Our field teams watch coasts and borders for military customers, from places without a runway.
We need an unarmed camera aeroplane, with a separate battery multicopter (the lifter) that carries it up, lets it go in flight and returns.

1. We expect to buy 40 pairs a year. This is a premium product: reliability comes before price.
2. The aeroplane carries 18 kg of payload. Our modules bolt to two rows of M5 threads, 140 mm apart, at 50 mm pitch.
3. It also has a built-in day and infrared camera that looks down and obliquely in every direction.
4. Take-off mass of the aeroplane is 75 kg at most, with 3.5 g in flight.
5. The dry pair weighs no more than 105 kg.
6. Cruise is at 100 km/h for at least 10 hours, on petrol.
7. Wingspan is at most 5.5 m. With hand tools everything breaks down to items under 3 m long.
8. The lifter hovers for four minutes with the loaded aeroplane, on 44.4 V packs to suit our chargers, drawing about 29 kW.
9. The aeroplane must not drop if one release actuator runs by itself.
10. Loss of one autopilot must not bring the pair down.
11. For recovery a wingtip catches our hanging rope, which pulls 2,200 N along the span and 600 N aft. Rope and winch exist.
12. It works outdoors, in rain and from rough ground. Any propeller turning before launch stays 150 mm clear of the ground.

We are a small airframe firm with machining, sheet metal, welding, woodwork and assembly in house. Suppliers cast, forge, extrude, mould and form plastics, print, cut gears, heat-treat and make circuit boards. Nobody in our chain laminates carbon fibre.

**Design reasoning**

**What the pair has to carry**

Four cases size the structure: 3.5 g at 75 kg, the rope's pull at a wingtip, the hover, and a hard landing with the aeroplane still attached, for which I take 3 g on four legs. My mass budget for the dry pair is 95 kg. A tally of the pieces comes nearer 109 kg, so I size the lifter for that. With 14.8 kg of fuel and 18 kg of payload, less 3.1 kg of trim weights taken out, it lifts 139 kg, or 1,361 N.

**An aeroplane that a rope can catch**

With the engine in front, a rope sliding along the wing could meet the propeller, and the exhaust would pass the camera. A pusher leaves nose and belly free. The tail then needs two booms, 1,040 mm apart, which clear the 660 mm propeller by about 170 mm a side. The wing spans 4.9 m and has about 1.55 m², so 75 kg at 100 km/h needs a lift coefficient of 1.0. It hangs 12° nose up under the lifter, so that it already lifts when it is let go.

**Four arms, eight rotors**

Four single rotors leave no reserve if one stops. Eight in a flat ring would cut the ideal hover power from 18.8 to 13.3 kW. But with 964 mm rotors the ring is at least 3.5 m across and needs eight arms. Coaxial pairs on four arms keep the lifter 2.7 m wide. The arms also carry the legs, which stand ahead of and behind the wing, so the aeroplane can fall clear between them.

**Small fast motors and a gear**

Each rotor gets 10 N m at 3,900 rpm, or 4.1 kW, and 16 N m for seconds. The hover takes 3.6 kW of electricity per drive. A direct motor with the same torque for its volume would weigh about 3 kg. A 0.7 kg motor through 20 and 90 teeth needs only 2.2 N m. The large gear is phenolic laminate, which runs dry on a steel pinion. At peak torque its teeth carry 284 N, about 26 MPa. Their pitch line runs at 23 m/s, so wear is the open question.

The hubs turn on two 6804 bearings over a plain 20 mm spindle, without a step that would start a crack.

**Arms, legs and the hub**

A 3 g landing puts 1.02 kN on each leg. The weakest section of the 45 x 2.3 mm arm is at the first motor-lead holes, 1.09 m inward of a front foot. It sees about 240 MPa, and 6061-T6 yields at 275. The hub's two beams cross in a half lap, and bonded and screwed plates above and below act as their flanges there. A front foot bends them with 1.02 kN x 1.65 m = 1.7 kN m, or some 32 kN in each 2 mm plate. Whether the plates bear that has to be worked out. Each arm slides 200 mm into its beam, and a draw catch and a locking screw hold it.

In the short leg setting the propeller clears the ground by only 71 mm. A second hole lets each leg down 180 mm, which makes it 250 mm before the arms bend.

**Holding on, then letting go**

A pin would have to be dragged out under load. Instead the aeroplane's hook hangs on a half-round cam in two bearings. Turning it under 736 N takes 0.15 x 736 N x 10 mm = 1.1 N m, and the servo gives 3. A second servo turns a disc that blocks the cam, and a sensor confirms the disc open. Only 7 mm of the hook's full diameter lies in the close throat, so it can't wedge as it drops. Four chocks steady the wing.

**Wing, spar and rope**

One long spar would break the 3 m limit. Each outer panel has a 36 x 3 mm spar that slides into a 42 x 2.8 mm stub and is held by one M8 screw. At 3.5 g the stub carries about 1,200 N m where it leaves the centre block: 380 MPa, without relief from the wing's own weight. 7075-T6 yields near 500. The M8 screw's holes pierce the stub at top and bottom, where the stress is still about 290 MPa. The 24 x 1.8 mm tube that carries the outer wing sees about 400 MPa where it starts. The rope gives about 1,000 N m at the block, or 315 MPa, and 830 N m at the panel joint, or 350 MPa in the thinner spar. Further out its aft pull makes about 560 N m, too much for the thin tube alone, so the bonded skins must carry most of it.

Foam cores keep the 1.3 mm skins from buckling. The full air pressure of cruise on a flap is 27 N at 31 mm from its hinge, or 0.84 N m, against the servo's 3 N m. Elevator and rudders need less.

**Making forty a year**

- Frames, brackets and most ribs are laser-cut, and some are bent, so changes need no tooling.
- Shells and skins are vacuum-formed polycarbonate on cheap moulds, with 1.3° of draft on the fuselage. The engine cowls are PPSU, for the heat.
- Tubes are sawn and drilled in jigs.
- All seven control surfaces come from one extrusion, about 200 m a year.
- Fins, tips and fairings are sintered nylon, as their shapes would each need a mould.
- Rotors and propeller are routed from laminated maple, with the grain along the blades.

**Engine, fuel and camera**

A bought 6 kW flat twin with a generator stands on four rubber mounts behind a closed firewall. The propeller takes 8 N m at 7,000 rpm, or 5.9 kW. The 20 litre tank sits near the centre of mass and slides out forward. The camera is a bought turret, whose ball stands nearly half out of the belly. It turns endlessly and tilts 60° each way from straight down. Its pan and tilt motors give 0.4 and 0.3 N m.

**Two supplies, two autopilots**

Four 16 Ah packs hold 2.84 kWh, and four minutes at 29 kW take 1.93 kWh, or 68%. Two packs feed the upper motors and two the lower, each pair through its own arming plug, fuse and contactor. Either autopilot can command all eight controllers. Motor leads run inside the arms and part at connectors. Wing and tail leads part at blind plugs, and the fuel hoses run over the deck.

**Order of assembly and service**

The hub is built first, then the complete arms slide in. The aeroplane grows from its deck: spar block, frames, floor, engine, lower shell, tank, upper shell, then nose, wings and tail. The saddle goes on last, and then the whole is hung under the lifter. The lifter has its batteries by then, which plug in as their cases go up. The tank comes out once nose, filler, stop, fuel hose and any payload in its way are off.

**Check against the brief**

1. Volume suits the processes. Cost: not costed. Reliability: not shown, as the wear of the gears and the life of the bonded joints must be tested before release.
2. Thread pattern: met, with M5 at 50 mm in two rails 2 x 70 = 140 mm apart. Payload of 18 kg: not shown. At 3.5 g it pulls with 618 N on rails that also bear the tank, and their bending is still to be calculated. The four trim weights balance only 12 kg centred near the tank's front end, so the rest must hang further aft under the tank.
3. Camera: met, from straight down up to 30° below the horizon.
4. Take-off mass: missed by a hair. 45.5 + 14.8 + 18 - 3.1 = 75.2 kg, so it flies with 0.3 litre less fuel. 3.5 g: to be tested. The spar holds a single pull-up, but its fatigue life at the screw's holes must be calculated, and the deck beside the spar block relies on the shell to share the load.
5. Dry pair: missed, at about 109 kg against 105. Aluminium and polycarbonate are the price of having no laminating. Can you accept that, plus about 1 kg for the tie and the new sheet and whatever stronger arms or legs that give will add, or shall we thin parts before the load tests?
6. Endurance: to be tested. With a glide ratio of 12, 65% propeller efficiency and 0.45 kg/kWh, it is about 12 hours, less what the generator takes.
7. Span 4.9 m, longest item 2.55 m: met.
8. Hover: energy is enough for four minutes. 29 kW needs 65% overall efficiency, to be tested.
9. Release: met for either servo by the layout, as the disc stops the cam, and the cam still holds with the disc open. The disc must be tested against the cam servo's 5 N m at stall. One fault in a shared control node could turn both, so each servo has its own node, on its own side of the saddle.
10. Autopilots: met. Either of the lifter's two can fly the pair. With a single one the aeroplane could be lost after release, so a second hangs under its nose tray and takes over when the first falls silent; its mass, under 0.1 kg with its leads, comes off the fuel. Loss of a whole supply: missed, as four rotors give about 1,340 N at peak, and the pair sinks. A fused tie, open until then, must let the other two packs drive all eight motors. Its place on the deck, its studs on bus bars that are full, and a control that never closes it on a shorted bus have to be worked out. The main fuses are ready for it with 800 A: 29 kW is 653 A at 44.4 V, and reaches 800 A only when the packs sag to 36 V, or 3 V a cell. How long packs, leads, fuse and contactor bear it has to be tested.
11. Rope: to be tested. The spar holds at the centre block and the panel joint, but the outer wing relies on its bonded skins.
12. Ground clearance: met with the legs let down, when it is 250 mm unloaded. 340 N on each foot bends the arms and beams by some 35 mm, and trimming the saddle fully nose up takes another 35 mm, which leaves 250 - 35 - 35 = 180 mm. Legs let down by only 120 mm would leave 120 mm. The bending has to be measured with the loaded aeroplane. Rough ground: missed if two feet take a 3 g landing, as 2 x 240 = 480 MPa is past the arm's 275. It needs stronger arms or legs that give, and the hub's plates have still to be worked out for landings. Rain: to be tested, as motors and gears are open. Petrol: missed. Polycarbonate crazes in it, so spills at the filler must be wiped off. The upper shell also shares the flight load, and spills run off it on to the skins of the wing roots, so the sheet of both must be one that petrol leaves sound, found by test.

The model that follows doesn't have the tie, the stronger arms or legs that give, the new shell and the new root skins yet. They must be in before the pair may fly; the mass waits for your answer.

design.py (build123d, millimetres) builds the pieces and their assembly, and ends with product, the parts list, where each made piece names the folder of its shop programs. Part 1 of 6:

FILE: design.py
import functools
import math
from bisect import bisect
from collections import defaultdict
from itertools import accumulate
from typing import NamedTuple

from build123d import *

# Metal is bonded to metal with epoxy, skins with an elastic adhesive; screws in tapped metal go in with thread lock
# The spars are sized for 3.5 g at 75 kg, the rope hooks for 2200 N: the aeroplane swings round the rope, which pulls along the span, and 600 N of it aft
# The rope, its elastic and its winch are ground equipment. Trim weights in the nose balance the empty aeroplane; one comes out for every 3 kg of payload

UP, DOWN, RIGHT, LEFT, AFT, FORE = (0, 0, 1), (0, 0, -1), (1, 0, 0), (-1, 0, 0), (0, 1, 0), (0, -1, 0)
SIDES = (1, -1)
TURNED_OVER = Rot(180, 0, 0)
LOW = (Align.CENTER, Align.CENTER, Align.MIN)
PITCH = {3: 0.5, 4: 0.7, 5: 0.8, 6: 1.0, 8: 1.25}  # ISO 261 coarse
CLEAR = {3: 3.4, 4: 4.5, 5: 5.5, 6: 6.6, 8: 9}  # ISO 273 medium
CLINCH = {4: (5.4, 7.9, 2), 5: (6.4, 8.7, 2), 6: (8.7, 11, 4)}  # self-clinching nuts: seat, body, height
BOND = 0.15  # bond line
BUSH_FLANGE, BUSH_GRIP = 1.5, 0.5  # rubber bushes and plugs
CONTACT_PLAY = 0.04  # a socket's contacts float, and find their pins
RIB_BOND, FAIRING_BOND, FAIRING_RECESS, FAIRING_LAND = 0.11, 0.18, 0.5, 18
SEAM = 0.09  # each formed skin ends so far short of its seam

# ---------------------------------------------------------------- sizes: lifter hub (origin where the beams cross)
ARM_HEIGHT = 995  # arm axes above the feet
ARM_ANGLE = 37.5  # from the span
FRONT_MOUTH, REAR_MOUTH = 460, 565  # beam ends, from the crossing
BEAM, BEAM_WALL, BEAM_R = 50, 2.3, 4
LAP_WIDTH, LAP_DEPTH = 50.3, 25.1  # half lap
PLUG, PLUG_LENGTH, PLUG_R = BEAM - 2 * (BEAM_WALL + BOND), 16, 2
PLUG_AT, PLUG_SCREW = (100, 210), 11
BRACE_T = 2
DECK_TOP = BEAM / 2 + BRACE_T
UPPER_BRACE = (570, 550)
BAY_WINDOW, BAY_WINDOW_AT = (90, 104), 140
SIDE_WINDOW = ((140, 24), (262, 24), (262, 158), (140, 64))
SIGNAL_HOLE = (107, 16)  # place, diameter
LOWER_BRACE = ((250, 255), (330, 204), (394, 204), (468, 143))
LOWER_WINDOW = ((-25, 70), (25, 70), (215, 228), (-215, 228))
INNER_WINDOW = ((76, 14), (140, 62))
COLLAR, COLLAR_LENGTH, COLLAR_R = 66, 60, 12
LOCK_PIN_AT, LOCK_PIN, LOCK_PIN_HOLE = 45, 8, 8.4  # inside the mouth
CONNECTOR, CONNECTOR_SCREWS = (75, 18, 32), (15, 45)
ARM_PLUG_BOLT = (38, 9)  # outside the mouth, each side of the arm's axis
ESC_BODY, ESC_EAR = (94, 20, 44), 3
CASE_RIM = ((222, 88), (388, 180), (446, 132))  # battery case, one half in plan
CASE_DEPTH, CASE_WALL, CASE_DRAFT, CASE_R, CASE_EDGE_R, CASE_FLANGE = 125, 1.6, 3, 16, 4.5, 20
CASE_RIBS, CASE_RIB = (((262, 76), (384, 144)), ((262, 38), (412, 121)), ((306, 24), (416, 85))), (24, 9)
CASE_PANELS, CASE_PANEL = (116, 36), (70, 3, 16)  # raised panels on the slanted walls: their widths; depth, height, corner
CASE_SCREWS, CASE_WASHER = ((250, 116), (364, 179), (456, 80)), (5.3, 10, 1)
PACK, PACK_AT = (200, 75, 120), (334, 38.5)
PACK_SOCKET, PACK_SOCKET_X, PACK_SOCKET_HOLE = (64, 30, 26), 252, (26, 36)  # the packs plug in as their case goes up
PACK_SHROUD, PACK_SHROUD_PLAY, PACK_PINS, PACK_PIN_Y, PACK_PIN_RECESS = (20, 30, 22), 0.6, (10, 8), 7, 4  # the unequal pins key it
BUFFER, BUFFERS_AT = (15, 15), ((0, -68), (0, 68), (88, 0), (-88, 0))
ISOLATOR, ISOLATOR_T = (200, 170), 2
COVER, COVER_WALL, COVER_DRAFT, COVER_FLANGE, COVER_SCREW = (240, 228, 58), 1.3, 4, 13, (60, 120.5)
AUTOPILOT, AUTOPILOT_HOLES, AUTOPILOT_AT = (90, 60), (82, 52), (52, -45)
REGULATOR, REGULATOR_HOLES, REGULATOR_AT = (70, 45), (62, 37), (45, 14)
AUTOPILOT_IN, AUTOPILOT_COIL, AUTOPILOT_LIGHTS, REGULATOR_IN, REGULATOR_OUT = (38.5, -7), (-39, -7), (-39, 7), (-28, 0), (28, 0)  # plugs
OUTPUT_PITCH, OUTPUT_ROW, PORT_PITCH, PORT_ROW = 6.5, -22, 12.5, 24
AUTOPILOT_OUTPUTS = [((k - 4.5) * OUTPUT_PITCH, OUTPUT_ROW) for k in range(10)]
AUTOPILOT_PORTS = {name: ((k - 2) * PORT_PITCH, PORT_ROW) for k, name in enumerate(("CAN", "air data", "serial 1", "serial 2", "serial 3"))}
BOARD_T, BOARD_CORNER, BOARD_HOLE, STANDOFF = 1.6, 3, 3.2, 8
RADIO, RADIO_SCREWS, RADIO_AT = (70, 38, 18), 50, (45, 63)
BUS_AT = 228  # each bus lies along an edge of the deck
ARMING_AT, FEED_FUSES_AT, FUSE_AT, CONTACTOR_AT, BUS_BLOCK_AT, SWITCHGEAR_SCREWS = -162, (-124, -104), -76, -22, 72, 52
BUS_BLOCK, BUS_BLOCK_SCREWS = (100, 64, 16), 84
BUS_BAR, BUS_BAR_AT, BUS_BAR_SCREWS, BUS_STUDS = (96, 15, 6), 21, 82, (-22, 0, 22)
LUG_T, LUG_REACH, LUG_BARREL = 1.5, 11.5, (10, 16)
HOOD, HOOD_AT, HOOD_WALL, HOOD_EARS, HOOD_EAR, HOOD_SLOT = (266, 86, 92), -5, 1.3, (278, 66), (12, 3), 11
MAST_FOOT, MAST_FOOT_AT, MAST_FOOT_SCREWS, MAST_HEEL = (64, 16, 28), 195, 48, (24, 15)
MAST_T, MAST_WIDTH, MAST_KNEE, MAST_KNEE_R, MAST_RISE = 6, 24, (498, 201), 21, 24
MAST_HEAD, MAST_LINK_WIDTH, MAST_SLOT, KNEE_BOLTS = (568, 296), 34, (62, 9), 20
ANTENNA, ANTENNA_SCREWS = (115, 22, 27), 70
MAST_CLIPS, CLIP_HEIGHT = (290, 370, 450), 3

# ---------------------------------------------------------------- sizes: arm (origin on the rotors' axis, x outward)
ARM_REACH, ARM_ENGAGED = 500, 200  # rotor axis outside the mouth
ARM, ARM_WALL, ARM_R, ARM_END = 45, 2.3, 6, -20
ARM_INSERT, ARM_INSERT_WALL, ARM_INSERT_LENGTH, ROOT_INSERT_ENDS = 40, 3, 130, (-58, 82)  # the root insert from the mouth
ARM_BOLTS, ARM_BOLT_Y = (-135, -45), 11
PHASE_HOLES, PHASE_HOLE = (-395, -168), 26
LATCH_PLATE, LATCH_SCREWS, LATCH_SLOT = (-32, 26, 36, 4), (-14, 12), (2, 14, 6)  # from the mouth
CATCH_PIVOT, CATCH_T, CATCH_OPEN = (60, -35), 4, 45  # from the mouth
CATCH_BLOCK, CATCH_BOLTS = (40, 16, 21), 26
PLATE_T, PLATE_ENDS, PLATE_EAR = 6, (-150, 122), 29
PLATE_TOP = ARM / 2 + PLATE_T
MODULE, GEAR_TEETH, PINION_TEETH, BACKLASH = 1.25, 90, 20, 0.12
GEAR_CENTRES = MODULE * (GEAR_TEETH + PINION_TEETH) / 2
MOTOR_BEARING_ANGLE = 128  # where the motor stands, from the arm's axis
MOTOR_AT = (GEAR_CENTRES * math.cos(math.radians(MOTOR_BEARING_ANGLE)), GEAR_CENTRES * math.sin(math.radians(MOTOR_BEARING_ANGLE)))
MOTOR_D, MOTOR_LENGTH, MOTOR_BOSS, MOTOR_PCD, MOTOR_SHAFT, MOTOR_SHAFT_TOP = 60, 52, (22, 22), 38, 10, 55
MOTOR_STATOR, MOTOR_STACK, MOTOR_BEARING, MOTOR_FAN = 51, (-42, -12), (10, 19, 5), (64, 14)
GEAR_Z, GEAR_FACE, GEAR_WEB, GEAR_RIM, GEAR_RING_T = 48, 20, 8, 98, 2
PINION_Z, PINION_FACE, PINION_HUB = 47, 22, (21, 9)
SPINDLE, SPINDLE_SEAT, SPINDLE_SLEEVE, ROTOR_BEARING = 19.98, 20, 28, (20, 32, 7)  # bearing 6804
BEARING_Z = (52, 97)
HUB_FOOT, HUB_TOP, HUB_BARREL, HUB_FLANGE, HUB_FLANGE_T, HUB_LIP = 49, 113, 38, 58, 8, 29
HUB_SEAT = GEAR_Z + (GEAR_FACE + GEAR_WEB) / 2
HUB_PCD, PILOT, PILOT_HEIGHT = 47, 20, 8
SPINDLE_WASHER = (23, 2)
AIRSCREW_HUB, CLAMP_PLATE = 24, (60, 3)
# radius, chord, thickness, blade angle, taper of the section toward its trailing edge
ROTOR_BLADE = ((0, 66, 40, 0, 0), (18, 62, 38, 0, 0), (44, 47, 26, 4, 0.1), (72, 53, 17, 13, 0.4), (110, 72, 12.5, 21, 0.65), (160, 85, 10, 19, 0.7), (210, 85, 8.5, 15, 0.7), (290, 73, 6.5, 11.5, 0.7),
               (370, 56, 5, 9, 0.65), (435, 39, 3.8, 8, 0.6), (462, 27, 3.2, 7.5, 0.55), (482, 13, 2.6, 7, 0.5))
ROTOR_POSE = {"front right": (-65, -36), "rear right": (28, -85), "rear left": (-19, 15), "front left": (28, 57)}  # upper, lower
EXTENSION, EXTENSION_WALL, EXTENSION_R, EXTENSION_START = (25, 45), 1.8, 2, 20
EXTENSION_INSERT, EXTENSION_INSERT_WALL, EXTENSION_INSERT_R, EXTENSION_INSERT_LENGTH, LEG_INSERT_LENGTH = (21, 41), 4, 1, 108, 66
EXTENSION_BOLTS, FRONT_LEG_AT, REAR_LEG_AT, EXTENSION_OVERHANG = (45, 105), 606, 565, 55
SLEEVE, SLEEVE_WALL, SLEEVE_INBOARD, SLEEVE_OUTBOARD = (29, 49), 1.8, 188, 32
DOUBLER, DOUBLER_AT = (58, 40, 2), 62
END_CAP = 7
LEG, LEG_WALL, FRONT_LEG, REAR_LEG, FRONT_SPLAY = 35, 1.5, 1190, 1200, 4
LEG_CLAMP, LEG_CLAMP_SLIT, LEG_CLAMP_BOLTS = (60, 42, 46), 2, (47, 24)
LEG_COLLAR, LEG_DROP = (43, 68), 180  # for a launch each leg is let down to its second hole, which keeps the propeller off the ground
FRONT_FOOT, FRONT_FOOT_OFFSET, FRONT_FOOT_HEIGHT = 100, 18, 24
REAR_FOOT, REAR_FOOT_HEIGHT, FOOT_SPIGOT = 64, 42, 20
POD_AT, POD_ENDS, POD_DOME, POD_HEIGHT, POD_WALL = -262, (-296, -184), 66, 57, 2
GNSS_ANTENNA, LIGHT_AT = (50, 18), -205

# ---------------------------------------------------------------- sizes: aeroplane (origin on the chord plane, level with the leading edge at the booms, y aft)
HANG_AT, HANG_PITCH = (0, -200, 720), 12
AEROPLANE = Pos(*HANG_AT) * Rot(-HANG_PITCH, 0, 0)
THRUST_Z = -130  # thrust line, and the seam of all fuselage shells
SHELL_WALL, SHELL_DRAFT, SKIRT = 1.6, 1.3, 8
NOSE_TIP, NOSE_SEAM, COWL_SEAM, COWL_END = -1020, -425, 480, 910
HALF_WIDTH = 132
BACK, BELLY = (215, 0.66, 0.8), (170, 0.47, 0.53)  # height from the seam, flat share of the width, straight share of the height
# y, half width, upper half, lower half
NOSE_ROWS = ((-1024, 17, 17, 0.1, 0.1, 17, 0.1, 0.1), (NOSE_TIP, 25, 27, 0.1, 0.1, 24, 0.1, 0.1), (-1004, 54, 68, 0.16, 0.16, 44, 0.1, 0.1), (-975, 88, 120, 0.28, 0.28, 70, 0.1, 0.12),
             (-930, 116, 163, 0.36, 0.42, 100, 0.14, 0.18), (-860, 138, 196, 0.44, 0.56, 134, 0.22, 0.28), (-770, 149, 212, 0.5, 0.68, 160, 0.32, 0.4),
             (-660, 150, 215, 0.56, 0.76, 170, 0.4, 0.48), (-550, 140, 215, 0.62, 0.8, 170, 0.45, 0.53), (-464, HALF_WIDTH, *BACK, *BELLY))
COWL_ROWS = ((512, HALF_WIDTH, *BACK, *BELLY), (600, 130, 206, 0.6, 0.72, 166, 0.44, 0.48), (700, 125, 181, 0.48, 0.56, 153, 0.36, 0.38), (800, 115, 144, 0.3, 0.34, 129, 0.24, 0.24),
             (870, 104, 114, 0.16, 0.16, 107, 0.14, 0.14), (COWL_END, 96, 97, 0.1, 0.1, 94, 0.1, 0.1), (935, 90, 86, 0.1, 0.1, 85.5, 0.1, 0.1))
INLET = ((6, -908), (16, -868), (37, -826))  # half of the triangular inlet
NOSE_CAP, PROBE = (54, 15, 41, 8), (9, 218)
BAY_OPENING, BELLY_VENT = ((119, -163), (119, 130), (70, 380)), (46, 26, -196)
BAY_RIM, BAY_KEEL, BAY_RIM_Z, BAY_WALL = ((112, -159), (112, 128), (67, 376)), ((50, -149), (50, 128), (48, 356)), -257, 2
BAY_POST, BAY_POST_AT, POD_BRACKET, POD_BRACKET_T = 50, (30, 32), (80, 40, 14), 1.5  # the posts stand off each tank frame
BAY_FLOOR, BAY_FLOOR_T, FLOOR_WINDOW, FLOOR_WINDOWS_Y = (229, 590, 26), 1.2, (100, 130), (-80, 100, 310)
FLOOR_BEAM, FLOOR_BEAM_X, FLOOR_BEAM_END, PAYLOAD_PITCH, PAYLOAD_Y = 12, 70, 340, 50, -130  # the payload is screwed to these two rails, ahead of the tank and under it
PAYLOAD_HUB_Z, CABLE_WINDOW, CABLE_WINDOW_X = -237, (50, 26), 76
BAY_PORTS, BAY_PORT = ((94, -100), (94, -30)), (16, 54)
WINDOW, WINDOW_AT, APERTURE = (92, 496, 2), 102, 84
FRAME_T, FIREWALL_T, BEND_R = 3, 2.5, 2
FIREWALL_PORTS, FIREWALL_PORT_Z = (-48, 0, 28, 56), 44  # generator, ignition, fuel, control
FRONT_FRAME_Y, TANK_FRAMES_Y, FIREWALL_Y, NOSE_RING_Y, NOSE_FRAME_Y = -399, (-170, 207), 451.5, -460, -720  # forward faces
DECK_Z, DECK_T, DECK_FLANGE = -22, 1.5, 22
DECK_WINDOWS = ((-228, 92), (-75, 130), (188, 100), (370, 130))  # y, length
PUMP, PUMP_Y = (110, 50, 44), -335
STRIP, STRIP_X, SEAM_SCREW, STRIP_SCREW_Z = (2, 40), 129.9, 12, 14
STRAP, STRAP_SCREW = (100, 52, 5), 37
TANK, TANK_R, TANK_WALL, TANK_PLAY, TANK_STOP, TANK_STOP_T = (224, 597.5, 164), 25, 2.2, 4, (160, 50, 60), 3  # it slides out forward once nose, filler and stop are off
FILLER, FILLER_Y, FILLER_FLANGE, FILLER_PCD, FILLER_RING_T = 30, -100, (58, 2), 48, 4
TANK_PAD, TANK_PADS_Y, END_PAD_Z = (150, 30, 12), (20, 270), -158  # foam, squeezed from 16: it takes up the moulding's scatter
PICKUP, PICKUP_Z, TANK_SEAL, SAFETY_PLUG_Y, SAFETY_PLUG = 8, -72, 5, 400, 18
SHELF, TURRET_AT, TURRET_BALL, TURRET_MOUNTS = (154, 114, 2), (0, 275, -304), 80, 70  # the ball stands out under the keel
TRAY, TRAY_Z, TRAY_EARS, TRAY_KEEPER = (170, 355, 1.5), -200, (200, 15), (90, 10)  # its ears slide under two keepers of the nose frame
TRAY_BEARER, TRAY_SCREWS = (120, 10, 12), 100
NOSE_UNITS = {"Backup battery": (0, -764), "Power unit": (0, -672), "Data radio": (-42, -610), "Transponder": (42, -610), "Air data unit": (-42, -562)}
NOSE_REGULATOR, NOSE_AUTOPILOT, SERVO_HUB_AT = (42, -562), (0, -500), (65.5, -500)
NOSE_STANDBY = (0, -640)  # the second autopilot hangs under the tray
PATCH_Y, DIPOLE, DIPOLE_AT = -590, (14, 100, 3), (35, -605)  # the antennas look out through the nose's shells
TRIM_WEIGHT, TRIM_WEIGHTS, TRIM_SCREWS, TRIM_Y, TRIM_Z = (164, 100, 6), 4, 130, -918, -60
ENGINE_BUFFER, ENGINE_MOUNTS, ENGINE_PLATE_T, ENGINE_PCD = (25, 20), 150, 5, 84
ENGINE_FACE = FIREWALL_Y + FIREWALL_T + ENGINE_BUFFER[1] + ENGINE_PLATE_T
CYLINDER_Y, CYLINDER_FINS, CYLINDER_HEAD, CYLINDER_NOTCH = 700, 84, 190, 95
HEAT_SHIELD, HEAT_SHIELD_ENDS = (130, 3), (524, 900)  # under the muffler and its tail pipe
COWL_SCREWS = ((38, 537), (42, 685))  # x and y of those that hold it
COWL_LINE_Y, COWL_LINE = 635, (3, 0.5)
PROPELLER_Y, PROPELLER_PCD, PROPELLER_PILOT, PROPELLER_FLANGE, PROPELLER_POSE = 945, 36, 12, 50, 13
PROPELLER_BLADE = ((0, 58, 40, 0, 0), (16, 55, 38, 0, 0), (40, 41, 26, 8, 0.1), (64, 41, 18, 22, 0.4), (95, 48, 13, 32, 0.65), (150, 54, 9.5, 27, 0.7), (210, 48, 7, 20, 0.7), (270, 36, 4.8, 16, 0.6),
                   (315, 20, 3.2, 14, 0.5), (330, 9, 2.5, 13, 0.4))
CHEEK_BASE, CHEEK_WALL, CHEEK_GAP, CHEEK_SCREW, CHEEK_END_DRAFT = 95, 2, 2, 14, 3
CHEEK_ROWS = ((566, 36, 56), (578, 43, 78), (606, 48, 96), (650, 52, 106), (700, 53, 108), (745, 50, 100), (805, 38, 64), (870, 17, 26))  # y, half height, stand-out

# ---------------------------------------------------------------- sizes: wing (origin on the hinge line at the panel joint, x outward)
PANEL_AT, HINGE_SWEEP = (560, 267, 0), 6
PANEL = Pos(*PANEL_AT) * Rot(0, 0, HINGE_SWEEP)
PANEL_LENGTH, TIP_X, SKIN_WALL, ROOT_GAP = 1828, 2440, 1.3, 0.4
SURFACE_CHORD, SURFACE_NOSE, SURFACE_EDGE, SURFACE_WALL, SURFACE_PORT, SURFACE_VOID = 62, 8.5, 0.8, 1.1, 24, 50
SHROUD, SHROUD_HALF = -10, 9.8  # where the fixed skin ends, and its half thickness there
# x, leading edge, crest, height above, depth below, trailing edge
PANEL_ROWS = ((0, -258, -146, 31, 21, SURFACE_CHORD), (PANEL_LENGTH, -170, -108, 19, 13.5, SURFACE_CHORD))
ROOT_ROWS = ((-520, -409, -190, 45, 30, 288), (-400, -353, -172, 40, 27, 210), (-300, -315, -162, 36, 24.5, 149), (-200, -285, -154, 33, 22.5, 98), (-100, -267, -149, 31.8, 21.5, 68), PANEL_ROWS[0])
SPAR_Y, SPAR_Z, DRAG_Y, WIRE_Y, WIRE_HOLE = -120, 4, -210, -28, 12
STUB, STUB_WALL, STUB_START = 42, 2.8, -560
SPAR, SPAR_WALL, SPAR_ENDS, SPAR_LOCK = 36, 3, (-400, 760), -240
TIP_SPAR, TIP_SPAR_WALL, TIP_SPAR_ENDS = 24, 1.8, (680, 1848)
DRAG_TUBE, DRAG_TUBE_WALL, DRAG_START, DRAG_PIN, DRAG_PIN_ENDS = 12, 1.9, -500, 8, (-55, 25)
RIB_T, SERVO_RIB_T, REAR_SPAR_T = 2, 3, 1.5
ROOT_RIBS, ROOT_RIB_SHORT = (-424, -342, -190, -1), (28, 45)  # the first two lie under the saddle's chocks; how far short of the trailing edge the second and the others end
SURFACE_LENGTH, SURFACE_GAP = 907, 1
HINGE_RIBS = (1, 914, 1827)
NOSE_CORE, FLAP_CORE, AILERON_CORE = (28, 1824), (68, 910), (986, 1526)  # along the span
CORE_WELL, CORE_WELL_PITCH, CORE_LAND, NOSE_WELLS_END = 50, 60, 8, 1100  # the skin bridges these wells at 3.5 g without buckling
CORE_BACK, CORE_CRUSH, CORE_DRAFT, CORE_R = -37, 1, 2, 4  # the cables pass behind the cores; the spar is pressed into them
HINGE_ROD, HORN, HORN_T, PUSHROD, PUSHROD_T, PUSHROD_BALL = 4, 32, 2, 62, 5, 6
SERVO, SERVO_OFFSET, SERVO_EARS, SERVO_HOLES, SERVO_SEAT, SERVO_SPLINE = (40, 20, 37), 10, (55, 2.5), (49, 10), 16, 6
SURFACE_STARTS = tuple(x + RIB_T / 2 + SURFACE_GAP + HORN_T for x in HINGE_RIBS[:2])
SERVO_RIB = SURFACE_STARTS[0] - HORN_T + SERVO_SEAT + SERVO_RIB_T / 2
HATCH, HATCH_X, HATCH_GAP, HATCH_SCREWS, HATCH_STRIP, HATCH_STRIP_EDGE = (52, 78), 947, 0.4, (37, 68), (57, 16, 3), 4  # carries the aileron's servo
WING_PLUG, WING_PLUG_NOSE, WING_SOCKET_LENGTH = (16, 12), (8, 12), 18
ARM_HOLE = 23  # lets a servo's arm out
SPAR_BLOCK, SPAR_BLOCK_SCREWS, SPAR_PLUG, SPAR_PLUG_RELIEF = (220, 64, 52), (196, 53), 24, 13  # the relief takes the plain shank of the wing's screw
WINGLET_ROWS = ((0, 298, 492, 7), (60, 310, 480, 6.5), (120, 322, 468, 5.5), (152, 331, 462, 5), (168, 354, 457, 4), (177, 400, 446, 2.5))  # z, leading edge, trailing edge, half thickness
TIP_PIN_AT, TIP_PIN, TIP_LIGHT, TIP_LIGHT_Y = 1837, 6, 14, 430
TIP_SCREW = (1859.5, -142, -4.5)  # holds the tip on the rope hook
HOOK_T, HOOK_TONGUE, HOOK_SHANK, HOOK_BILL, HOOK_BACK = 10, (1760, 17.5), (1851, 1870, 1879), (1836, -198, -188), (1862, -160)  # the bottom of the throat, and where the back runs into the tip
GATE_T, GATE_R, GATE_ANGLE, GATE_LEAF, GATE_SCREW = 0.5, 4, 140, 29, 1846
BLISTER, BLISTER_AT = (26, 225, 13), (396, 152)

# ---------------------------------------------------------------- sizes: booms and tail
BOOM_X, BOOM_Z, BOOM, BOOM_WALL, BOOM_ENDS = 520, -47, 45, 1.2, (70, 1005)
BOOM_SCREWS, BOOM_WIRE_Y, BOOM_INSERT = (92, 192), 240, 20
BOOM_SLEEVE, BOOM_SLEEVE_Z = (6.4, 10, 16), -28  # the screws clamp rib, sleeve and insert, and no plastic
BOOM_WIRE_HOLE, BOOM_PLUG_Z, BOOM_PLUG, BOOM_SOCKET = 8, -12.5, 11, 8.5
BOOM_RIB_X, BOOM_RIB_T, BOOM_RIB_ENDS, BOOM_RIB_SEAT = -53, 24, (-182, -58), 10
PYLON_TIP, PYLON_WIDTH, PYLON_ENDS, PYLON_SOCKET = -30, 28, (8, 308), 48.5
FIN_LEAN, RUDDER_SWEEP, RUDDER_Y, FIN_WALL = 11, 8, 1190, 1.3
FIN_ROWS = ((-42, -241, -150, 14), (345, -105, -70, 10.5))  # along the hinge: leading edge, crest, half thickness
FIN_BULB = ((945, 23.6), (951, 25.5), (1010, 25.5), (1070, 19), (1130, 10))  # y, radius
RUDDER_START, RUDDER_LENGTH = -33, 318
FIN_IN_CHAMBER = Rot(0, 9, 4)  # it fits the sintering chamber leaning
TAIL_Z, ELEVATOR_Y, TAILPLANE_FOIL, TAILPLANE_WALL, TAILPLANE_LENGTH = 272, 1230, (-118, -78, 11.5), 1.4, 888
ELEVATOR_LENGTH, TAIL_CORNER, ELEVATOR_LINK_RISE, SERVO_POD = 846, (424, 460, 472), 22, (32, 84, 38)
HORN_FOOT, HORN_SCREWS = (26, -16, 14), (-12, -20)  # the elevator's horn: its foot along the hinge, and before and behind the screws
RUDDER = Pos(-BOOM_X, RUDDER_Y, BOOM_Z) * Rot(0, FIN_LEAN, 0) * Rot(-RUDDER_SWEEP, 0, 0) * Rot(0, -90, 0)  # left side: x up the hinge, z outward
ELEVATOR = Pos(HORN_T / 2, ELEVATOR_Y, TAIL_Z)

# ---------------------------------------------------------------- sizes: saddle (in the aeroplane's axes)
SADDLE_X, SADDLE_T, HANGER_T = 190, 3, 4
HANGER, SADDLE_PIVOT, SADDLE_CLAMP, SADDLE_TRIM = (42, 310, 70), (-60, 918), 180, 3  # pivot: y and z above the floor
HANGER_WINDOWS = ((-90, 34), (0, 88), (90, 34))  # y, width
FRONT_PLATE_Y, FRONT_PLATE_Z, FRONT_PLATE_T, FRONT_PLATE_FLANGE, FRONT_PLATE_BOLTS, FRONT_ARCH = -280, (808, 956), 2, 34, (828, 920), (286, 846)
SIDE_BRACKET = ((-152, 34), (-90, 34), (-60, 62), (285, 62), (318, 18), (436, 18), (436, 60), (300, 288), (-120, 198), (-92, 66), (-152, 56))
SIDE_WINDOWS = (((-45, 88), (150, 88), (150, 146), (10, 146), (10, 196), (-66, 180)), ((182, 88), (388, 88), (298, 234), (182, 212)))
FRONT_CHOCK, FRONT_CHOCK_BOLTS = (30, -168, -86, -14, 56), ((-140, 45), (-104, 45))  # width, y from, y to, z from, z to
REAR_CHOCK, REAR_CHOCK_BOLTS, REAR_CHOCK_RELIEF = (32, 304, 434, -8, 42), ((330, 31), (422, 31)), (376, 1.5)  # behind the root rib it stands clear of the skin
HOOK_Y = PANEL_AT[1] + (SPAR_Y - PANEL_AT[0] * math.sin(math.radians(HINGE_SWEEP))) / math.cos(math.radians(HINGE_SWEEP))  # over the spars' meeting point
HOOK, HOOK_TOP, CAM, CAM_OFFSET, CAM_Z, CAM_FLAT, CAM_FLAT_R = 20, 158, 20, 12, 135, 23, 1.5
HOOK_CONE, HOOK_NECK, HOOK_NECK_ENDS, HOOK_ROOM, HOOK_THROAT_Z = 8, 16, (90, 114), 24, 143  # only 7 of the hook's length lie in the throat, so that it can't wedge as it drops
CAM_Y = HOOK_Y - CAM_OFFSET
CAM_BEARING, CAM_HOUSING, CAM_HOUSING_Z, CAM_END = (15, 28, 7), 54, (-35, 25), 36  # bearing 6902
SADDLE_BAR, SADDLE_BAR_WIDTH, SADDLE_BARS, HOUSING_SCREW, BRACKET_SCREW = 20, 15, (-24, 60), 17, 66  # bars: y from the cam
LOCK_OFFSET, LOCK_WHEEL, LOCK_DISC, LOCK_FLAT, LOCK_T, SHAFT_FLAT, LOCK_JOURNAL, DRIVE_TONGUE = 36, 44, 40, 12, 4, 6, (10, 24), (3, 4)
STOP_PIN, STOP_PIN_SEAT, CAM_STOP, LOCK_STOP = (4, 12), 7, 18, 17  # the stops' radii
LOCK_SENSOR, LOCK_SENSOR_AT, CHOCK_SETTING = (6.5, 30), (29, -15), 2
SEPARATION = 700  # the lifter has climbed clear of the aeroplane
SERVO_BRACKET, SERVO_BRACKET_T, RELEASE_HUB_AT = (28, 42), 3, (166, 150)  # the hubs' y and z on the side brackets


# ---------------------------------------------------------------- shared features
class Bore(NamedTuple):
    """A hole: its mouth, the way in, diameter, depth. kind: drill, ream or tap (through), blind (tapped to depth), socket (plain, blind)."""
    at: tuple
    way: tuple
    d: float
    depth: float
    kind: str = "drill"


def rod(at, way, d, length):
    return Solid.make_cylinder(d / 2, length, Plane(Vector(at), z_dir=way))


def drill(bores):
    """Cuts the holes from the piece that is being built. Blind ones end in the drill's point."""
    tools = []
    for at, way, d, depth, kind in bores:
        at, way = Vector(at), Vector(way).normalized()
        if kind in ("blind", "socket"):
            core, deep = (d - PITCH[d], depth + 3 * PITCH[d]) if kind == "blind" else (d, depth)
            point = Solid.make_cone(core / 2, 0, 0.3 * core, Plane(at + way * deep, z_dir=way))
            tools.append(rod(at - way, way, d, depth + 1).fuse(rod(at, way, core, deep), point))
        else:
            tools.append(rod(at - way * 0.5, way, d, depth + 1))
    add(tools, mode=Mode.SUBTRACT)


def down(spots, d, top, depth=None, kind="drill"):
    """Holes from the height top downward, right through to z = 0 unless a depth is given."""
    return [Bore((x, y, top), DOWN, d, depth or top, kind) for x, y in spots]


def polar(radius, angle):
    return radius * math.cos(math.radians(angle)), radius * math.sin(math.radians(angle))


def circle_of(pcd, count, first=0):
    return [polar(pcd / 2, first + 360 * k / count) for k in range(count)]


def corners(width, length, centre=(0, 0)):
    return [(centre[0] + a * width / 2, centre[1] + b * length / 2) for a in SIDES for b in SIDES]


def mirrored(half):
    """A closed outline from its +x half."""
    return [*half, *((-x, y) for x, y in reversed(half))]


def outline(points, radius=0):
    """A flat face through the points, its corners rounded."""
    area = sum(a[0] * b[1] - b[0] * a[1] for a, b in zip(points, [*points[1:], points[0]]))
    face = Face(Wire.make_polygon(points if area > 0 else points[::-1]))
    return face.fillet_2d(radius, face.vertices()) if radius else face


def rounded_box(size, radius, centre=(0, 0)):
    return outline([(centre[0] + a * size[0] / 2, centre[1] + b * size[1] / 2) for a, b in ((1, 1), (-1, 1), (-1, -1), (1, -1))], radius)


def block(xs, ys, zs):
    (x0, x1), (y0, y1), (z0, z1) = sorted(xs), sorted(ys), sorted(zs)
    return Solid.make_box(x1 - x0, y1 - y0, z1 - z0, Plane((x0, y0, z0)))


def turn(profile, mode=Mode.ADD, about=Axis.Z):
    """Revolves a closed list of (diameter, distance along the axis)."""
    points = [(d / 2, 0, z) if about == Axis.Z else (d / 2, z, 0) for d, z in profile]
    revolve(Face(Wire.make_polygon(points)), about, mode=mode)


def box_tube(size, wall, radius, x0, x1):
    """A box section along x."""
    with BuildSketch(Plane.YZ.offset(x0)) as section:
        RectangleRounded(*size, radius)
        RectangleRounded(size[0] - 2 * wall, size[1] - 2 * wall, max(radius - wall, 0.3), mode=Mode.SUBTRACT)
    extrude(section.sketch, x1 - x0, dir=RIGHT)


def round_tube(d, wall, z0, z1, about=Axis.Z):
    turn(((d, z0), (d, z1), (d - 2 * wall, z1), (d - 2 * wall, z0)), about=about)


def blend(rows, x):
    """The row at x, on curves that pass through the given rows and never overshoot them."""
    k = min(max(bisect([r[0] for r in rows], x) - 1, 0), len(rows) - 2)
    rates = [[(v - u) / (b[0] - a[0]) for u, v in zip(a, b)] for a, b in zip(rows, rows[1:])]
    slopes = [rates[0], *([2 * p * q / (p + q) if p * q > 0 else 0 for p, q in zip(a, b)] for a, b in zip(rates, rates[1:])), rates[-1]]
    h = rows[k + 1][0] - rows[k][0]
    t = (x - rows[k][0]) / h
    return [(1 + 2 * t) * (1 - t) ** 2 * a + t * (1 - t) ** 2 * h * p + t * t * (3 - 2 * t) * b + t * t * (t - 1) * h * q for a, b, p, q in zip(rows[k], rows[k + 1], slopes[k], slopes[k + 1])]


def stations(rows, count, sizes=(1, 2)):
    """Places at even steps along the skin: a loft through uneven sections bulges."""
    fine = [blend(rows, rows[0][0] + (rows[-1][0] - rows[0][0]) * k / 300) for k in range(301)]
    run = [0, *accumulate(math.hypot(b[0] - a[0], max(abs(b[i] - a[i]) for i in sizes)) for a, b in zip(fine, fine[1:]))]
    spots = [(min(bisect(run, s := run[-1] * k / (count - 1)) - 1, 299), s) for k in range(count)]
    return [fine[i][0] + (fine[i + 1][0] - fine[i][0]) * (s - run[i]) / (run[i + 1] - run[i]) for i, s in spots]


def chain(spans, lift):
    """A closed wire from spans of two points (lines) or four (Bezier curves); lift turns a flat point into a point in space."""
    edges = [Edge.make_line(*map(lift, s)) if len(s) == 2 else Edge.make_bezier(*map(lift, s)) for s in spans]
    if math.dist(spans[-1][-1], spans[0][0]) > 1e-6:
        edges.append(Edge.make_line(lift(spans[-1][-1]), lift(spans[0][0])))
    return Wire(edges)


def lining(outer, inner):
    """The spans round a wall whose two sides are given."""
    return [*outer, (outer[-1][-1], inner[-1][-1]), *(span[::-1] for span in reversed(inner))]


def folded(path, thick, radius):
    """The section of a bent sheet: path is its outer side, and turns left at each bend."""
    points = [Vector(*p) for p in path]
    normals = [Vector(a.Y - b.Y, b.X - a.X).normalized() for a, b in zip(points, points[1:])]
    inside = [p + (a + b) * (thick / (1 + a.dot(b))) for p, a, b in zip(points, [normals[0], *normals], [*normals, normals[-1]])]
    face = Face(Wire.make_polygon([*points, *reversed(inside)]))
    for bends, r in ((inside[1:-1], radius), (points[1:-1], radius + thick)):
        face = face.fillet_2d(r, [v for v in face.vertices() if any((Vector(v) - p).length < 1e-6 for p in bends)])
    return face


def window(centre, size, radius):
    with Locations(centre):
        RectangleRounded(*size, radius, mode=Mode.SUBTRACT)


def other_hand(piece):
    with BuildPart() as left:
        add(piece.mirror(Plane.YZ))
    return left.part


# ---------------------------------------------------------------- standard parts
CAP_HEAD = {3: (5.5, 2.5), 4: (7, 3), 5: (8.5, 4), 6: (10, 5), 8: (13, 6)}  # ISO 4762: head, key
BUTTON_HEAD = {3: (5.7, 1.65, 2), 4: (7.6, 2.2, 2.5), 5: (9.5, 2.75, 3), 6: (10.5, 3.3, 4), 8: (14, 4.4, 5)}  # ISO 7380: head, height, key
LOCK_NUT = {3: (5.5, 2.4, 4), 4: (7, 3.2, 5), 5: (8, 4.7, 6.2), 6: (10, 5.2, 7), 8: (13, 6.8, 9.2)}  # about ISO 7040: flats, hexagon, height


def shank(d, length):
    return (0, -length), (0.8 * d, -length), (d, 0.1 * d - length), (d, 0)


def key_socket(flats, top, depth):
    with BuildSketch(Plane.XY.offset(top)) as hexagon:
        RegularPolygon(flats / 2, 6, major_radius=False)
    extrude(hexagon.sketch, -depth, mode=Mode.SUBTRACT)


def make_cap_screw(d, length):
    head, key = CAP_HEAD[d]
    with BuildPart() as screw:
        turn((*shank(d, length), (head, 0), (head, 0.9 * d), (head - 0.2 * d, d), (0, d)))
        key_socket(key, d, 0.55 * d)
    return screw.part


def make_button_screw(d, length):
    head, high, key = BUTTON_HEAD[d]
    with BuildPart() as screw:
        turn((*shank(d, length), (head, 0), (head, 0.15 * high), (0.9 * head, 0.45 * high), (0.5 * head, high), (0, high)))
        key_socket(key, high, 0.6 * high)
    return screw.part


def make_tapping_screw():
    with BuildPart() as screw:
        turn(((0, -9.5), (0.6, -9.5), (2.9, -7.2), (2.9, 0), (5.5, 0), (5.5, 1.4), (3.6, 2.4), (0, 2.4)))
        with Locations((0, 0, 2.4)):
            Box(2.8, 0.7, 2.4, mode=Mode.SUBTRACT)
            Box(0.7, 2.8, 2.4, mode=Mode.SUBTRACT)
    return screw.part


def make_set_screw():
    with BuildPart() as screw:
        turn((*shank(4, 6), (0, 0)))
        key_socket(2, 0, 2)
    return screw.part


def make_lock_nut(d):
    flats, hexagon, high = LOCK_NUT[d]
    with BuildPart() as nut:
        with BuildSketch():
            RegularPolygon(flats / 2, 6, major_radius=False)
        extrude(amount=hexagon)
        Cylinder(0.46 * flats, high, align=LOW)
        Cylinder(d / 2, high, align=LOW, mode=Mode.SUBTRACT)
    return nut.part


def ring(inside, outside, height):
    with BuildPart() as piece:
        round_tube(outside, (outside - inside) / 2, 0, height)
    return piece.part


def make_wave_washer():
    return ring(6.4, 12, 0.5)


def make_washer():
    return ring(6.4, 12, 1.6)


def make_case_washer():
    return ring(*CASE_WASHER)


def make_boom_sleeve():
    return ring(*BOOM_SLEEVE)


def make_clinch_nut(d):
    seat, body, high = CLINCH[d]
    with BuildPart() as nut:
        turn(((d, -0.9), (seat, -0.9), (seat, 0), (body, 0), (body, high), (d, high)))
    return nut.part


def make_board_standoff():
    return ring(3, 4.2, STANDOFF)


def make_bay_standoff():
    return ring(4, 7.1, BAY_POST)


def make_shoulder_screw():
    with BuildPart() as screw:
        turn(((0, -14.8), (5, -14.8), (5, -4.8), (6, -4.8), (6, 0), (10, 0), (10, 4.5), (0, 4.5)))
        key_socket(3, 4.5, 2.5)
    return screw.part


def make_locking_screw():
    with BuildPart() as screw:
        turn((*shank(LOCK_PIN, 70), (16, 0), (16, 10), (28, 10), (30, 11), (30, 17), (28, 18), (0, 18)))
    return screw.part


def dowel(d, length):
    with BuildPart() as pin:
        turn(((0, 0), (0.8 * d, 0), (d, 0.1 * d), (d, length - 0.1 * d), (0.8 * d, length), (0, length)))
    return pin.part


def make_drag_pin():
    return dowel(DRAG_PIN, DRAG_PIN_ENDS[1] - DRAG_PIN_ENDS[0])


def make_hook_pin():
    return dowel(TIP_PIN, TIP_SPAR)


def make_stop_pin():
    return dowel(*STOP_PIN)


def make_lock_sensor():
    return dowel(*LOCK_SENSOR)


def race(bearing):
    """Where a ball bearing's two rings part."""
    return round(bearing[0] + 0.32 * (bearing[1] - bearing[0]), 1)


def inner_ring(bearing):
    return ring(bearing[0], race(bearing), bearing[2])


def outer_ring(bearing):
    _, outside, wide = bearing
    lip = outside - (race(bearing) - bearing[0])
    with BuildPart() as piece:
        turn(((race(bearing), 0.3), (lip, 0.3), (lip, 0), (outside, 0), (outside, wide), (lip, wide), (lip, wide - 0.3), (race(bearing), wide - 0.3)))
    return piece.part


def make_rotor_bearing_inner():
    return inner_ring(ROTOR_BEARING)


def make_rotor_bearing_outer():
    return outer_ring(ROTOR_BEARING)


def make_cam_bearing_inner():
    return inner_ring(CAM_BEARING)


def make_cam_bearing_outer():
    return outer_ring(CAM_BEARING)


def buffer(size, thread):
    d, high = size
    with BuildPart() as mount:
        turn(((0, thread + 0.5), (thread, thread + 0.5), (thread, 0), (d, 0), (d, 2), (d - 2, high / 2), (d, high - 2), (d, high), (thread, high), (thread, high - thread - 0.5), (0, high - thread - 0.5)))
    return mount.part


def make_rubber_mount():
    return buffer(BUFFER, 4)


def make_engine_mount():
    return buffer(ENGINE_BUFFER, 6)


def make_end_cap():
    with BuildPart() as cap:
        with BuildSketch(Plane.YZ):
            RectangleRounded(EXTENSION[0] + 2, EXTENSION[1] + 2, 3)
        extrude(amount=END_CAP)
        box_tube([v - 2 * EXTENSION_WALL + BUSH_GRIP for v in EXTENSION], 2, 2.5, -12, 0)
    return cap.part


def make_leg_cap():
    inside = LEG - 2 * LEG_WALL
    with BuildPart() as cap:
        turn(((0, 0), (inside - 4, 0), (inside - 4, -12), (inside + BUSH_GRIP, -12), (inside + BUSH_GRIP, 0), (LEG, 0), (LEG, 2), (LEG - 8, 5), (0, 5)))
    return cap.part


# ---------------------------------------------------------------- lift motor: mounting face on z = 0, shaft up, bell and fan below
MOTOR_HOLES = circle_of(MOTOR_PCD, 4, 45)
MOTOR_BEARINGS_AT = (MOTOR_STACK[0], MOTOR_BOSS[1] - MOTOR_BEARING[2])


def make_lift_motor_base():
    (boss, high), (_, seat, wide), foot = MOTOR_BOSS, MOTOR_BEARING, MOTOR_STACK[0]
    with BuildPart() as base:
        turn(((seat, foot), (boss, foot), (boss, -7), (MOTOR_D - 2, -7), (MOTOR_D - 2, 0), (boss, 0), (boss, high), (seat, high), (seat, high - wide), (seat - 3, high - wide), (seat - 3, foot + wide), (seat, foot + wide)))
        drill(down(MOTOR_HOLES, 4, 0, 7) + down(circle_of(MOTOR_PCD + 2, 4), 11, 0, 7))
    return base.part


def make_lift_motor_stator():
    with BuildPart() as stator:  # twelve wound teeth
        with BuildSketch(Plane.XY.offset(MOTOR_STACK[0])):
            Circle(MOTOR_STATOR / 2)
            Circle(MOTOR_BOSS[0] / 2, mode=Mode.SUBTRACT)
            with PolarLocations(MOTOR_STATOR / 2, 12):
                Rectangle(20, 2, mode=Mode.SUBTRACT)
        extrude(amount=MOTOR_STACK[1] - MOTOR_STACK[0])
    return stator.part


def make_lift_motor_bearing():
    return ring(*MOTOR_BEARING)


def make_lift_motor_bell():
    inside, floor = MOTOR_D - 3, 4 - MOTOR_LENGTH
    with BuildPart() as bell:
        turn(((0, -MOTOR_LENGTH), (MOTOR_D - 3, -MOTOR_LENGTH), (MOTOR_D, floor - 2), (MOTOR_D, -8), (inside, -8), (inside, floor), (13, floor), (13, MOTOR_STACK[0]), (MOTOR_SHAFT, MOTOR_STACK[0]), (MOTOR_SHAFT, MOTOR_SHAFT_TOP), (0, MOTOR_SHAFT_TOP)))
        with Locations((0, 0, sum(MOTOR_STACK) / 2)):  # fourteen magnets
            with PolarLocations(inside / 2 - 1, 14):
                Box(2.8, 9, MOTOR_STACK[1] - MOTOR_STACK[0])
        drill(down(circle_of(36, 4), 14, floor, 4))
        add(block((MOTOR_SHAFT / 2 - 1, MOTOR_SHAFT), (-5, 5), (MOTOR_SHAFT_TOP - 10, MOTOR_SHAFT_TOP)), mode=Mode.SUBTRACT)  # flat for the set screw
    return bell.part


def make_lift_motor_fan():
    d, high = MOTOR_FAN
    with BuildPart() as fan:
        turn(((0, -MOTOR_LENGTH), (16, -MOTOR_LENGTH), (16, -MOTOR_LENGTH - 6), (d, -MOTOR_LENGTH - 6), (d, -MOTOR_LENGTH - 8), (30, -MOTOR_LENGTH - high), (0, -MOTOR_LENGTH - high)))
        with Locations((0, 0, -MOTOR_LENGTH - 3)):
            with PolarLocations(d / 2 - 9, 8, start_angle=22.5):
                Box(16, 1.5, 6)
    return fan.part


# ---------------------------------------------------------------- servo: ears on z = 0, output on the z axis, long end at -x
SERVO_SCREWS = corners(*SERVO_HOLES, (-SERVO_OFFSET, 0))
SERVO_BOSS = 11.5


def make_servo():
    with BuildPart() as case:
        with BuildSketch(Plane.XY.offset(10)):
            with Locations((-SERVO_OFFSET, 0)):
                RectangleRounded(*SERVO[:2], 2)
        extrude(amount=-SERVO[2])
        with Locations((-SERVO_OFFSET, 0, 0)):
            Box(SERVO_EARS[0], SERVO[1] - 1, SERVO_EARS[1], align=LOW)
        Cylinder(6.5, SERVO_BOSS, align=LOW)
        drill(down(SERVO_SCREWS, CLEAR[3], SERVO_EARS[1]))
        add(rod((0, 0, 0), UP, SERVO_SPLINE + 0.1, SERVO_BOSS), mode=Mode.SUBTRACT)
    return case.part


def make_servo_coupler():
    face = SERVO_SEAT - HORN_T
    with BuildPart() as coupler:
        turn(((0, 0), (SERVO_SPLINE, 0), (SERVO_SPLINE, face - 2), (14, face - 2), (14, face), (0, face)))
        with Locations((0, 0, face)):
            Box(12, DRIVE_TONGUE[0] - 0.06, DRIVE_TONGUE[1] - 0.2, align=LOW)
    return coupler.part


def make_servo_arm():
    with BuildPart() as arm:
        with BuildSketch(Plane.XY.offset(SERVO_SEAT - HORN_T)):
            Circle(5.5)
            with Locations((0, HORN)):
                Circle(4)
            make_hull()
        extrude(amount=HORN_T)
        Cylinder(SERVO_SPLINE / 2, SERVO_SEAT, align=LOW)
        drill(down([(0, HORN)], 3.1, SERVO_SEAT, HORN_T))
    return arm.part


def make_pushrod():
    with BuildPart() as link:  # lies along y, its eyes along x
        add([rod((-1.6, y, 0), RIGHT, 9, 3.2) for y in (0, -PUSHROD)])
        add(rod((0, -4, 0), FORE, 3, PUSHROD - 8))
        with Locations((0, 0), (0, -PUSHROD)):
            Sphere(PUSHROD_BALL / 2 + 0.03, rotation=(0, 90, 0), mode=Mode.SUBTRACT)
    return link.part


def make_pushrod_ball():
    with BuildPart() as ball:
        Cylinder(2.4, PUSHROD_T, align=LOW)
        with Locations((0, 0, PUSHROD_T / 2)):
            Sphere(PUSHROD_BALL / 2)
        add(rod((0, 0, 0), UP, 2 * PUSHROD_BALL, PUSHROD_T), mode=Mode.INTERSECT)
        drill(down([(0, 0)], 3.1, PUSHROD_T))
    return ball.part


def rubber_bush(hole, bore, wall):
    """Its flange lies on z = 0; it is squeezed into its hole."""
    with BuildPart() as bush:
        turn(((bore, -wall), (hole + BUSH_GRIP, -wall), (hole + BUSH_GRIP, 0), (hole + 4, 0), (hole + 3, BUSH_FLANGE), (bore + 1, BUSH_FLANGE), (bore, BUSH_FLANGE - 0.5)))
    return bush.part


def make_rib_bush():
    return rubber_bush(WIRE_HOLE, WIRE_HOLE - 3, SERVO_RIB_T)


def make_cable_bush():
    return rubber_bush(SIGNAL_HOLE[1], SIGNAL_HOLE[1] - 3, BRACE_T)


def make_lead_bush():
    return rubber_bush(PHASE_HOLE, PHASE_HOLE - 4, ARM_WALL)


def make_wing_plug():
    (d, long), (nose, reach) = WING_PLUG, WING_PLUG_NOSE
    with BuildPart() as plug:  # its rubber body is squeezed into the rib like a bush
        turn(((0, -RIB_T - reach), (nose - 2, -RIB_T - reach), (nose, 1 - RIB_T - reach), (nose, -RIB_T), (WIRE_HOLE + BUSH_GRIP, -RIB_T), (WIRE_HOLE + BUSH_GRIP, 0), (d, 0), (d - 2, long), (0, long)))
    return plug.part

def make_wing_socket():
    (d, _), (nose, reach) = WING_PLUG, WING_PLUG_NOSE
    with BuildPart() as socket:
        turn(((0, reach), (nose + CONTACT_PLAY, reach), (nose + CONTACT_PLAY, -RIB_T), (WIRE_HOLE + BUSH_GRIP, -RIB_T), (WIRE_HOLE + BUSH_GRIP, 0), (d, 0), (d - 2, WING_SOCKET_LENGTH), (0, WING_SOCKET_LENGTH)))
    return socket.part


def make_boom_plug():
    with BuildPart() as plug:
        turn(((0, -BOOM_PLUG), (BOOM_WIRE_HOLE - 0.2, -BOOM_PLUG), (BOOM_WIRE_HOLE - 0.2, -0.2), (5, -0.2), (5, 5), (4, 6), (0, 6)))
    return plug.part


def make_boom_socket():
    with BuildPart() as socket:
        turn(((0, 6.5), (5 + CONTACT_PLAY, 6.5), (5 + CONTACT_PLAY, 0), (BOOM_WIRE_HOLE - 0.2, 0), (BOOM_WIRE_HOLE - 0.2, BOOM_SOCKET), (0, BOOM_SOCKET)))
    return socket.part


def tank_bung(bore):
    hole, tight = bore + TANK_SEAL, bore - BUSH_GRIP
    with BuildPart() as bung:  # its inner lip keeps it in the tank's wall
        add(rubber_bush(hole, tight, TANK_WALL))
        turn(((tight, -TANK_WALL), (hole + 2.4, -TANK_WALL), (hole, -TANK_WALL - BUSH_FLANGE), (tight, -TANK_WALL - BUSH_FLANGE)))
    return bung.part


def make_filler_seal():
    return tank_bung(FILLER)


def make_pickup_seal():
    return tank_bung(PICKUP)


# ---------------------------------------------------------------- bought electrics
def casing(size, screws=RADIO_SCREWS):
    """A boxed unit with two tapped holes underneath and a socket on top."""
    with BuildPart() as unit:
        with BuildSketch():
            RectangleRounded(*size[:2], 4)
        extrude(amount=size[2])
        with Locations((0, 0, size[2])):
            Box(22, 10, 4, align=LOW)
        add([rod((s * screws / 2, 0, 0), UP, 4, 8) for s in SIDES], mode=Mode.SUBTRACT)
    return unit.part


def make_radio():
    return casing(RADIO)


def make_backup_battery():
    return casing((150, 70, 72))


def make_power_unit():
    return casing((150, 72, 45))


def make_fuel_pump():
    return casing(PUMP)


def switchgear(body, high):
    """A unit on a foot with two screws."""
    with BuildPart() as unit:
        with BuildSketch():
            SlotOverall(SWITCHGEAR_SCREWS + 12, 18, rotation=90)
        extrude(amount=4)
        with BuildSketch():
            RectangleRounded(*body, min(body) / 2 - 2)
        extrude(amount=high)
        with Locations(*[(0, s * 10, high) for s in SIDES]):
            Cylinder(4, 8, align=LOW)
        drill(down([(0, s * SWITCHGEAR_SCREWS / 2) for s in SIDES], CLEAR[4], 4))
    return unit.part


def make_contactor():
    return switchgear((54, 42), 46)


def make_fuse():
    return switchgear((30, 42), 20)


def make_arming_plug():
    return switchgear((24, 40), 30)


def make_feed_fuse():
    return switchgear((14, 32), 12)


def make_cable_lug():
    d, high = LUG_BARREL
    with BuildPart() as lug:
        with BuildSketch():
            Circle(6)
            with Locations((0, LUG_REACH)):
                Circle(d / 2)
            make_hull()
        extrude(amount=LUG_T)
        add(rod((0, LUG_REACH, 0), UP, d, high))
        drill(down([(0, 0)], 6.4, LUG_T))
    return lug.part


def make_cable_clip():
    with BuildPart() as clip:
        Box(14, 14, 1, align=LOW)
        Box(8, 6.5, CLIP_HEIGHT + 3, align=LOW)
        add(rod((-7, 0, CLIP_HEIGHT), RIGHT, 3.2, 14), mode=Mode.SUBTRACT)
    return clip.part


def make_speed_controller():
    long, thick, high = ESC_BODY
    pitch = PLUG_AT[1] - PLUG_AT[0]
    with BuildPart() as unit:  # its back lies on z = 0
        Box(pitch + 14, high, ESC_EAR, align=LOW)
        Box(long, high, thick, align=LOW)
        with Locations((0, 0, thick)):
            with GridLocations(0, 8, 1, 6):
                Box(long - 30, 2, 8, align=LOW)
        drill(down([(s * pitch / 2, 0) for s in SIDES], CLEAR[4], ESC_EAR))
    return unit.part


CONTACT_Y, CONTACTS = COLLAR / 2 + CONNECTOR[1] / 2, (-10, 0, 10)


def make_hub_connector():
    long, thick, high = CONNECTOR
    with BuildPart() as socket:  # x from the mouth, y from the arm's axis
        add(block((-long, 0), (COLLAR / 2, COLLAR / 2 + thick), (-high / 2, high / 2)))
        fillet(socket.edges().filter_by(Axis.X).group_by(Axis.Y)[-1], 4)
        drill([Bore((-x, COLLAR / 2, 0), AFT, CLEAR[4], thick) for x in CONNECTOR_SCREWS])
        add([rod((0, CONTACT_Y, z), LEFT, 6 + CONTACT_PLAY, 11) for z in CONTACTS], mode=Mode.SUBTRACT)
    return socket.part


def make_arm_connector():
    _, thick, high = CONNECTOR
    with BuildPart() as plug:
        add(block((0.3, 28), (ARM / 2, COLLAR / 2 + thick), (-high / 2, high / 2)))
        fillet(plug.edges().filter_by(Axis.X).group_by(Axis.Y)[-1], 4)
        add(block((0.3, ARM_PLUG_BOLT[0] + 8), (ARM / 2, ARM / 2 + 3), (-high / 2, high / 2)))
        add([rod((1, CONTACT_Y, z), LEFT, 6, 11) for z in CONTACTS])
        drill([Bore((ARM_PLUG_BOLT[0], ARM / 2, s * ARM_PLUG_BOLT[1]), AFT, CLEAR[4], 3) for s in SIDES])
    return plug.part


def make_battery_pack():
    x, top = PACK_SOCKET_X - PACK_AT[0], PACK[2] + PACK_SHROUD[2]
    with BuildPart() as pack:  # its live contacts are sleeves that lie deep in a shroud
        with BuildSketch():
            RectangleRounded(*PACK[:2], 6)
        extrude(amount=PACK[2])
        extrude(rounded_box(PACK_SHROUD[:2], 3, (x, 0)), top, dir=UP)
        chamfer(pack.edges().group_by(Axis.Z)[-1], 2)
        add([rod((x, s * PACK_PIN_Y, top), DOWN, d + CONTACT_PLAY, PACK_SHROUD[2] - 6) for s, d in zip(SIDES, PACK_PINS)], mode=Mode.SUBTRACT)
    return pack.part


def make_pack_socket():
    deep = PACK_SHROUD[2] - 5
    with BuildPart() as socket:
        add(casing(PACK_SOCKET))
        extrude(rounded_box((PACK_SHROUD[1] + PACK_SHROUD_PLAY, PACK_SHROUD[0] + PACK_SHROUD_PLAY), 3), deep, dir=UP, mode=Mode.SUBTRACT)
        add([Pos(s * PACK_PIN_Y, 0, PACK_PIN_RECESS) * dowel(d, deep) for s, d in zip(SIDES, PACK_PINS)])
    return socket.part


def make_telemetry_antenna():
    long, thick, high = ANTENNA
    with BuildPart() as antenna:
        with BuildSketch():
            RectangleRounded(long, high, 9)
        extrude(amount=thick)
        with BuildSketch(Plane.XY.offset(thick)):
            SlotOverall(long - 45, 6)
        extrude(amount=-3, mode=Mode.SUBTRACT)
        add([rod((s * ANTENNA_SCREWS / 2, 0, 0), UP, 4, 8) for s in SIDES], mode=Mode.SUBTRACT)
    return antenna.part


def make_satellite_antenna():
    d, high = GNSS_ANTENNA
    with BuildPart() as antenna:
        turn(((0, 0), (d, 0), (d, high - 6), (d - 14, high), (0, high)))
    return antenna.part


def make_dipole_antenna():
    with BuildPart() as antenna:
        extrude(rounded_box(DIPOLE[:2], 4), DIPOLE[2], dir=UP)
    return antenna.part


def make_position_light():
    with BuildPart() as light:
        turn(((0, 0), (TIP_LIGHT + 6, 0), (TIP_LIGHT + 6, 3), (TIP_LIGHT, 3), (TIP_LIGHT, 9), (TIP_LIGHT - 6, 13), (0, 13)))
    return light.part


def make_safety_plug():
    with BuildPart() as plug:
        turn(((0, -24), (SAFETY_PLUG - 0.2, -24), (SAFETY_PLUG - 0.2, 0), (SAFETY_PLUG + 10, 0), (SAFETY_PLUG + 10, 2), (12, 2), (12, 10), (0, 10)))
    return plug.part


def make_pitot_probe():
    d, long = PROBE
    with BuildPart() as probe:
        turn(((3, -NOSE_CAP[1] - NOSE_CAP[3]), (d, -NOSE_CAP[1] - NOSE_CAP[3]), (d, long - 8), (5, long), (3, long)))
    return probe.part


TANK_Y, TANK_Z = FIREWALL_Y - TANK_PAD[2] - TANK[1] / 2, DECK_Z - DECK_T - TANK_PAD[2] - TANK[2]
BAY_FLOOR_Z = TANK_Z - BAY_FLOOR_T
BUNG = TANK_WALL + 2 * BUSH_FLANGE
FILLER_SCREWS = circle_of(FILLER_PCD, 3, 90)
FUSELAGE_TOP = THRUST_Z + BACK[0]


def make_fuel_filler():
    high, (flange, thick) = FUSELAGE_TOP - TANK_Z - TANK[2] - BUSH_FLANGE, FILLER_FLANGE
    with BuildPart() as neck:  # a barb holds it in the bung, three screws in the shell
        turn(((FILLER - 4, -BUNG - 4), (FILLER - 1, -BUNG - 4), (FILLER + 1.5, -BUNG), (FILLER, -BUNG), (FILLER, 0), (FILLER + 6, 0), (FILLER + 6, high), (flange, high), (flange, high + thick),
              (FILLER + 8, high + thick), (FILLER + 6, high + thick + 3), (0, high + thick + 3), (0, high - 8), (FILLER, high - 8), (FILLER, 2), (FILLER - 4, 2)))
        drill(down(FILLER_SCREWS, CLEAR[3], high + thick, thick))
    return neck.part


def make_fuel_pickup():
    with BuildPart() as pipe:  # a barb holds it in the bung
        turn(((5, -BUNG - 14), (7, -BUNG - 14), (7, -BUNG - 4), (PICKUP + 1.5, -BUNG), (PICKUP, -BUNG), (PICKUP, 0), (18, 0), (18, 3), (7, 3), (7, 18), (5, 18)))
    return pipe.part


def make_tank_pad():
    with BuildPart() as pad:
        Box(*TANK_PAD, align=LOW)
    return pad.part
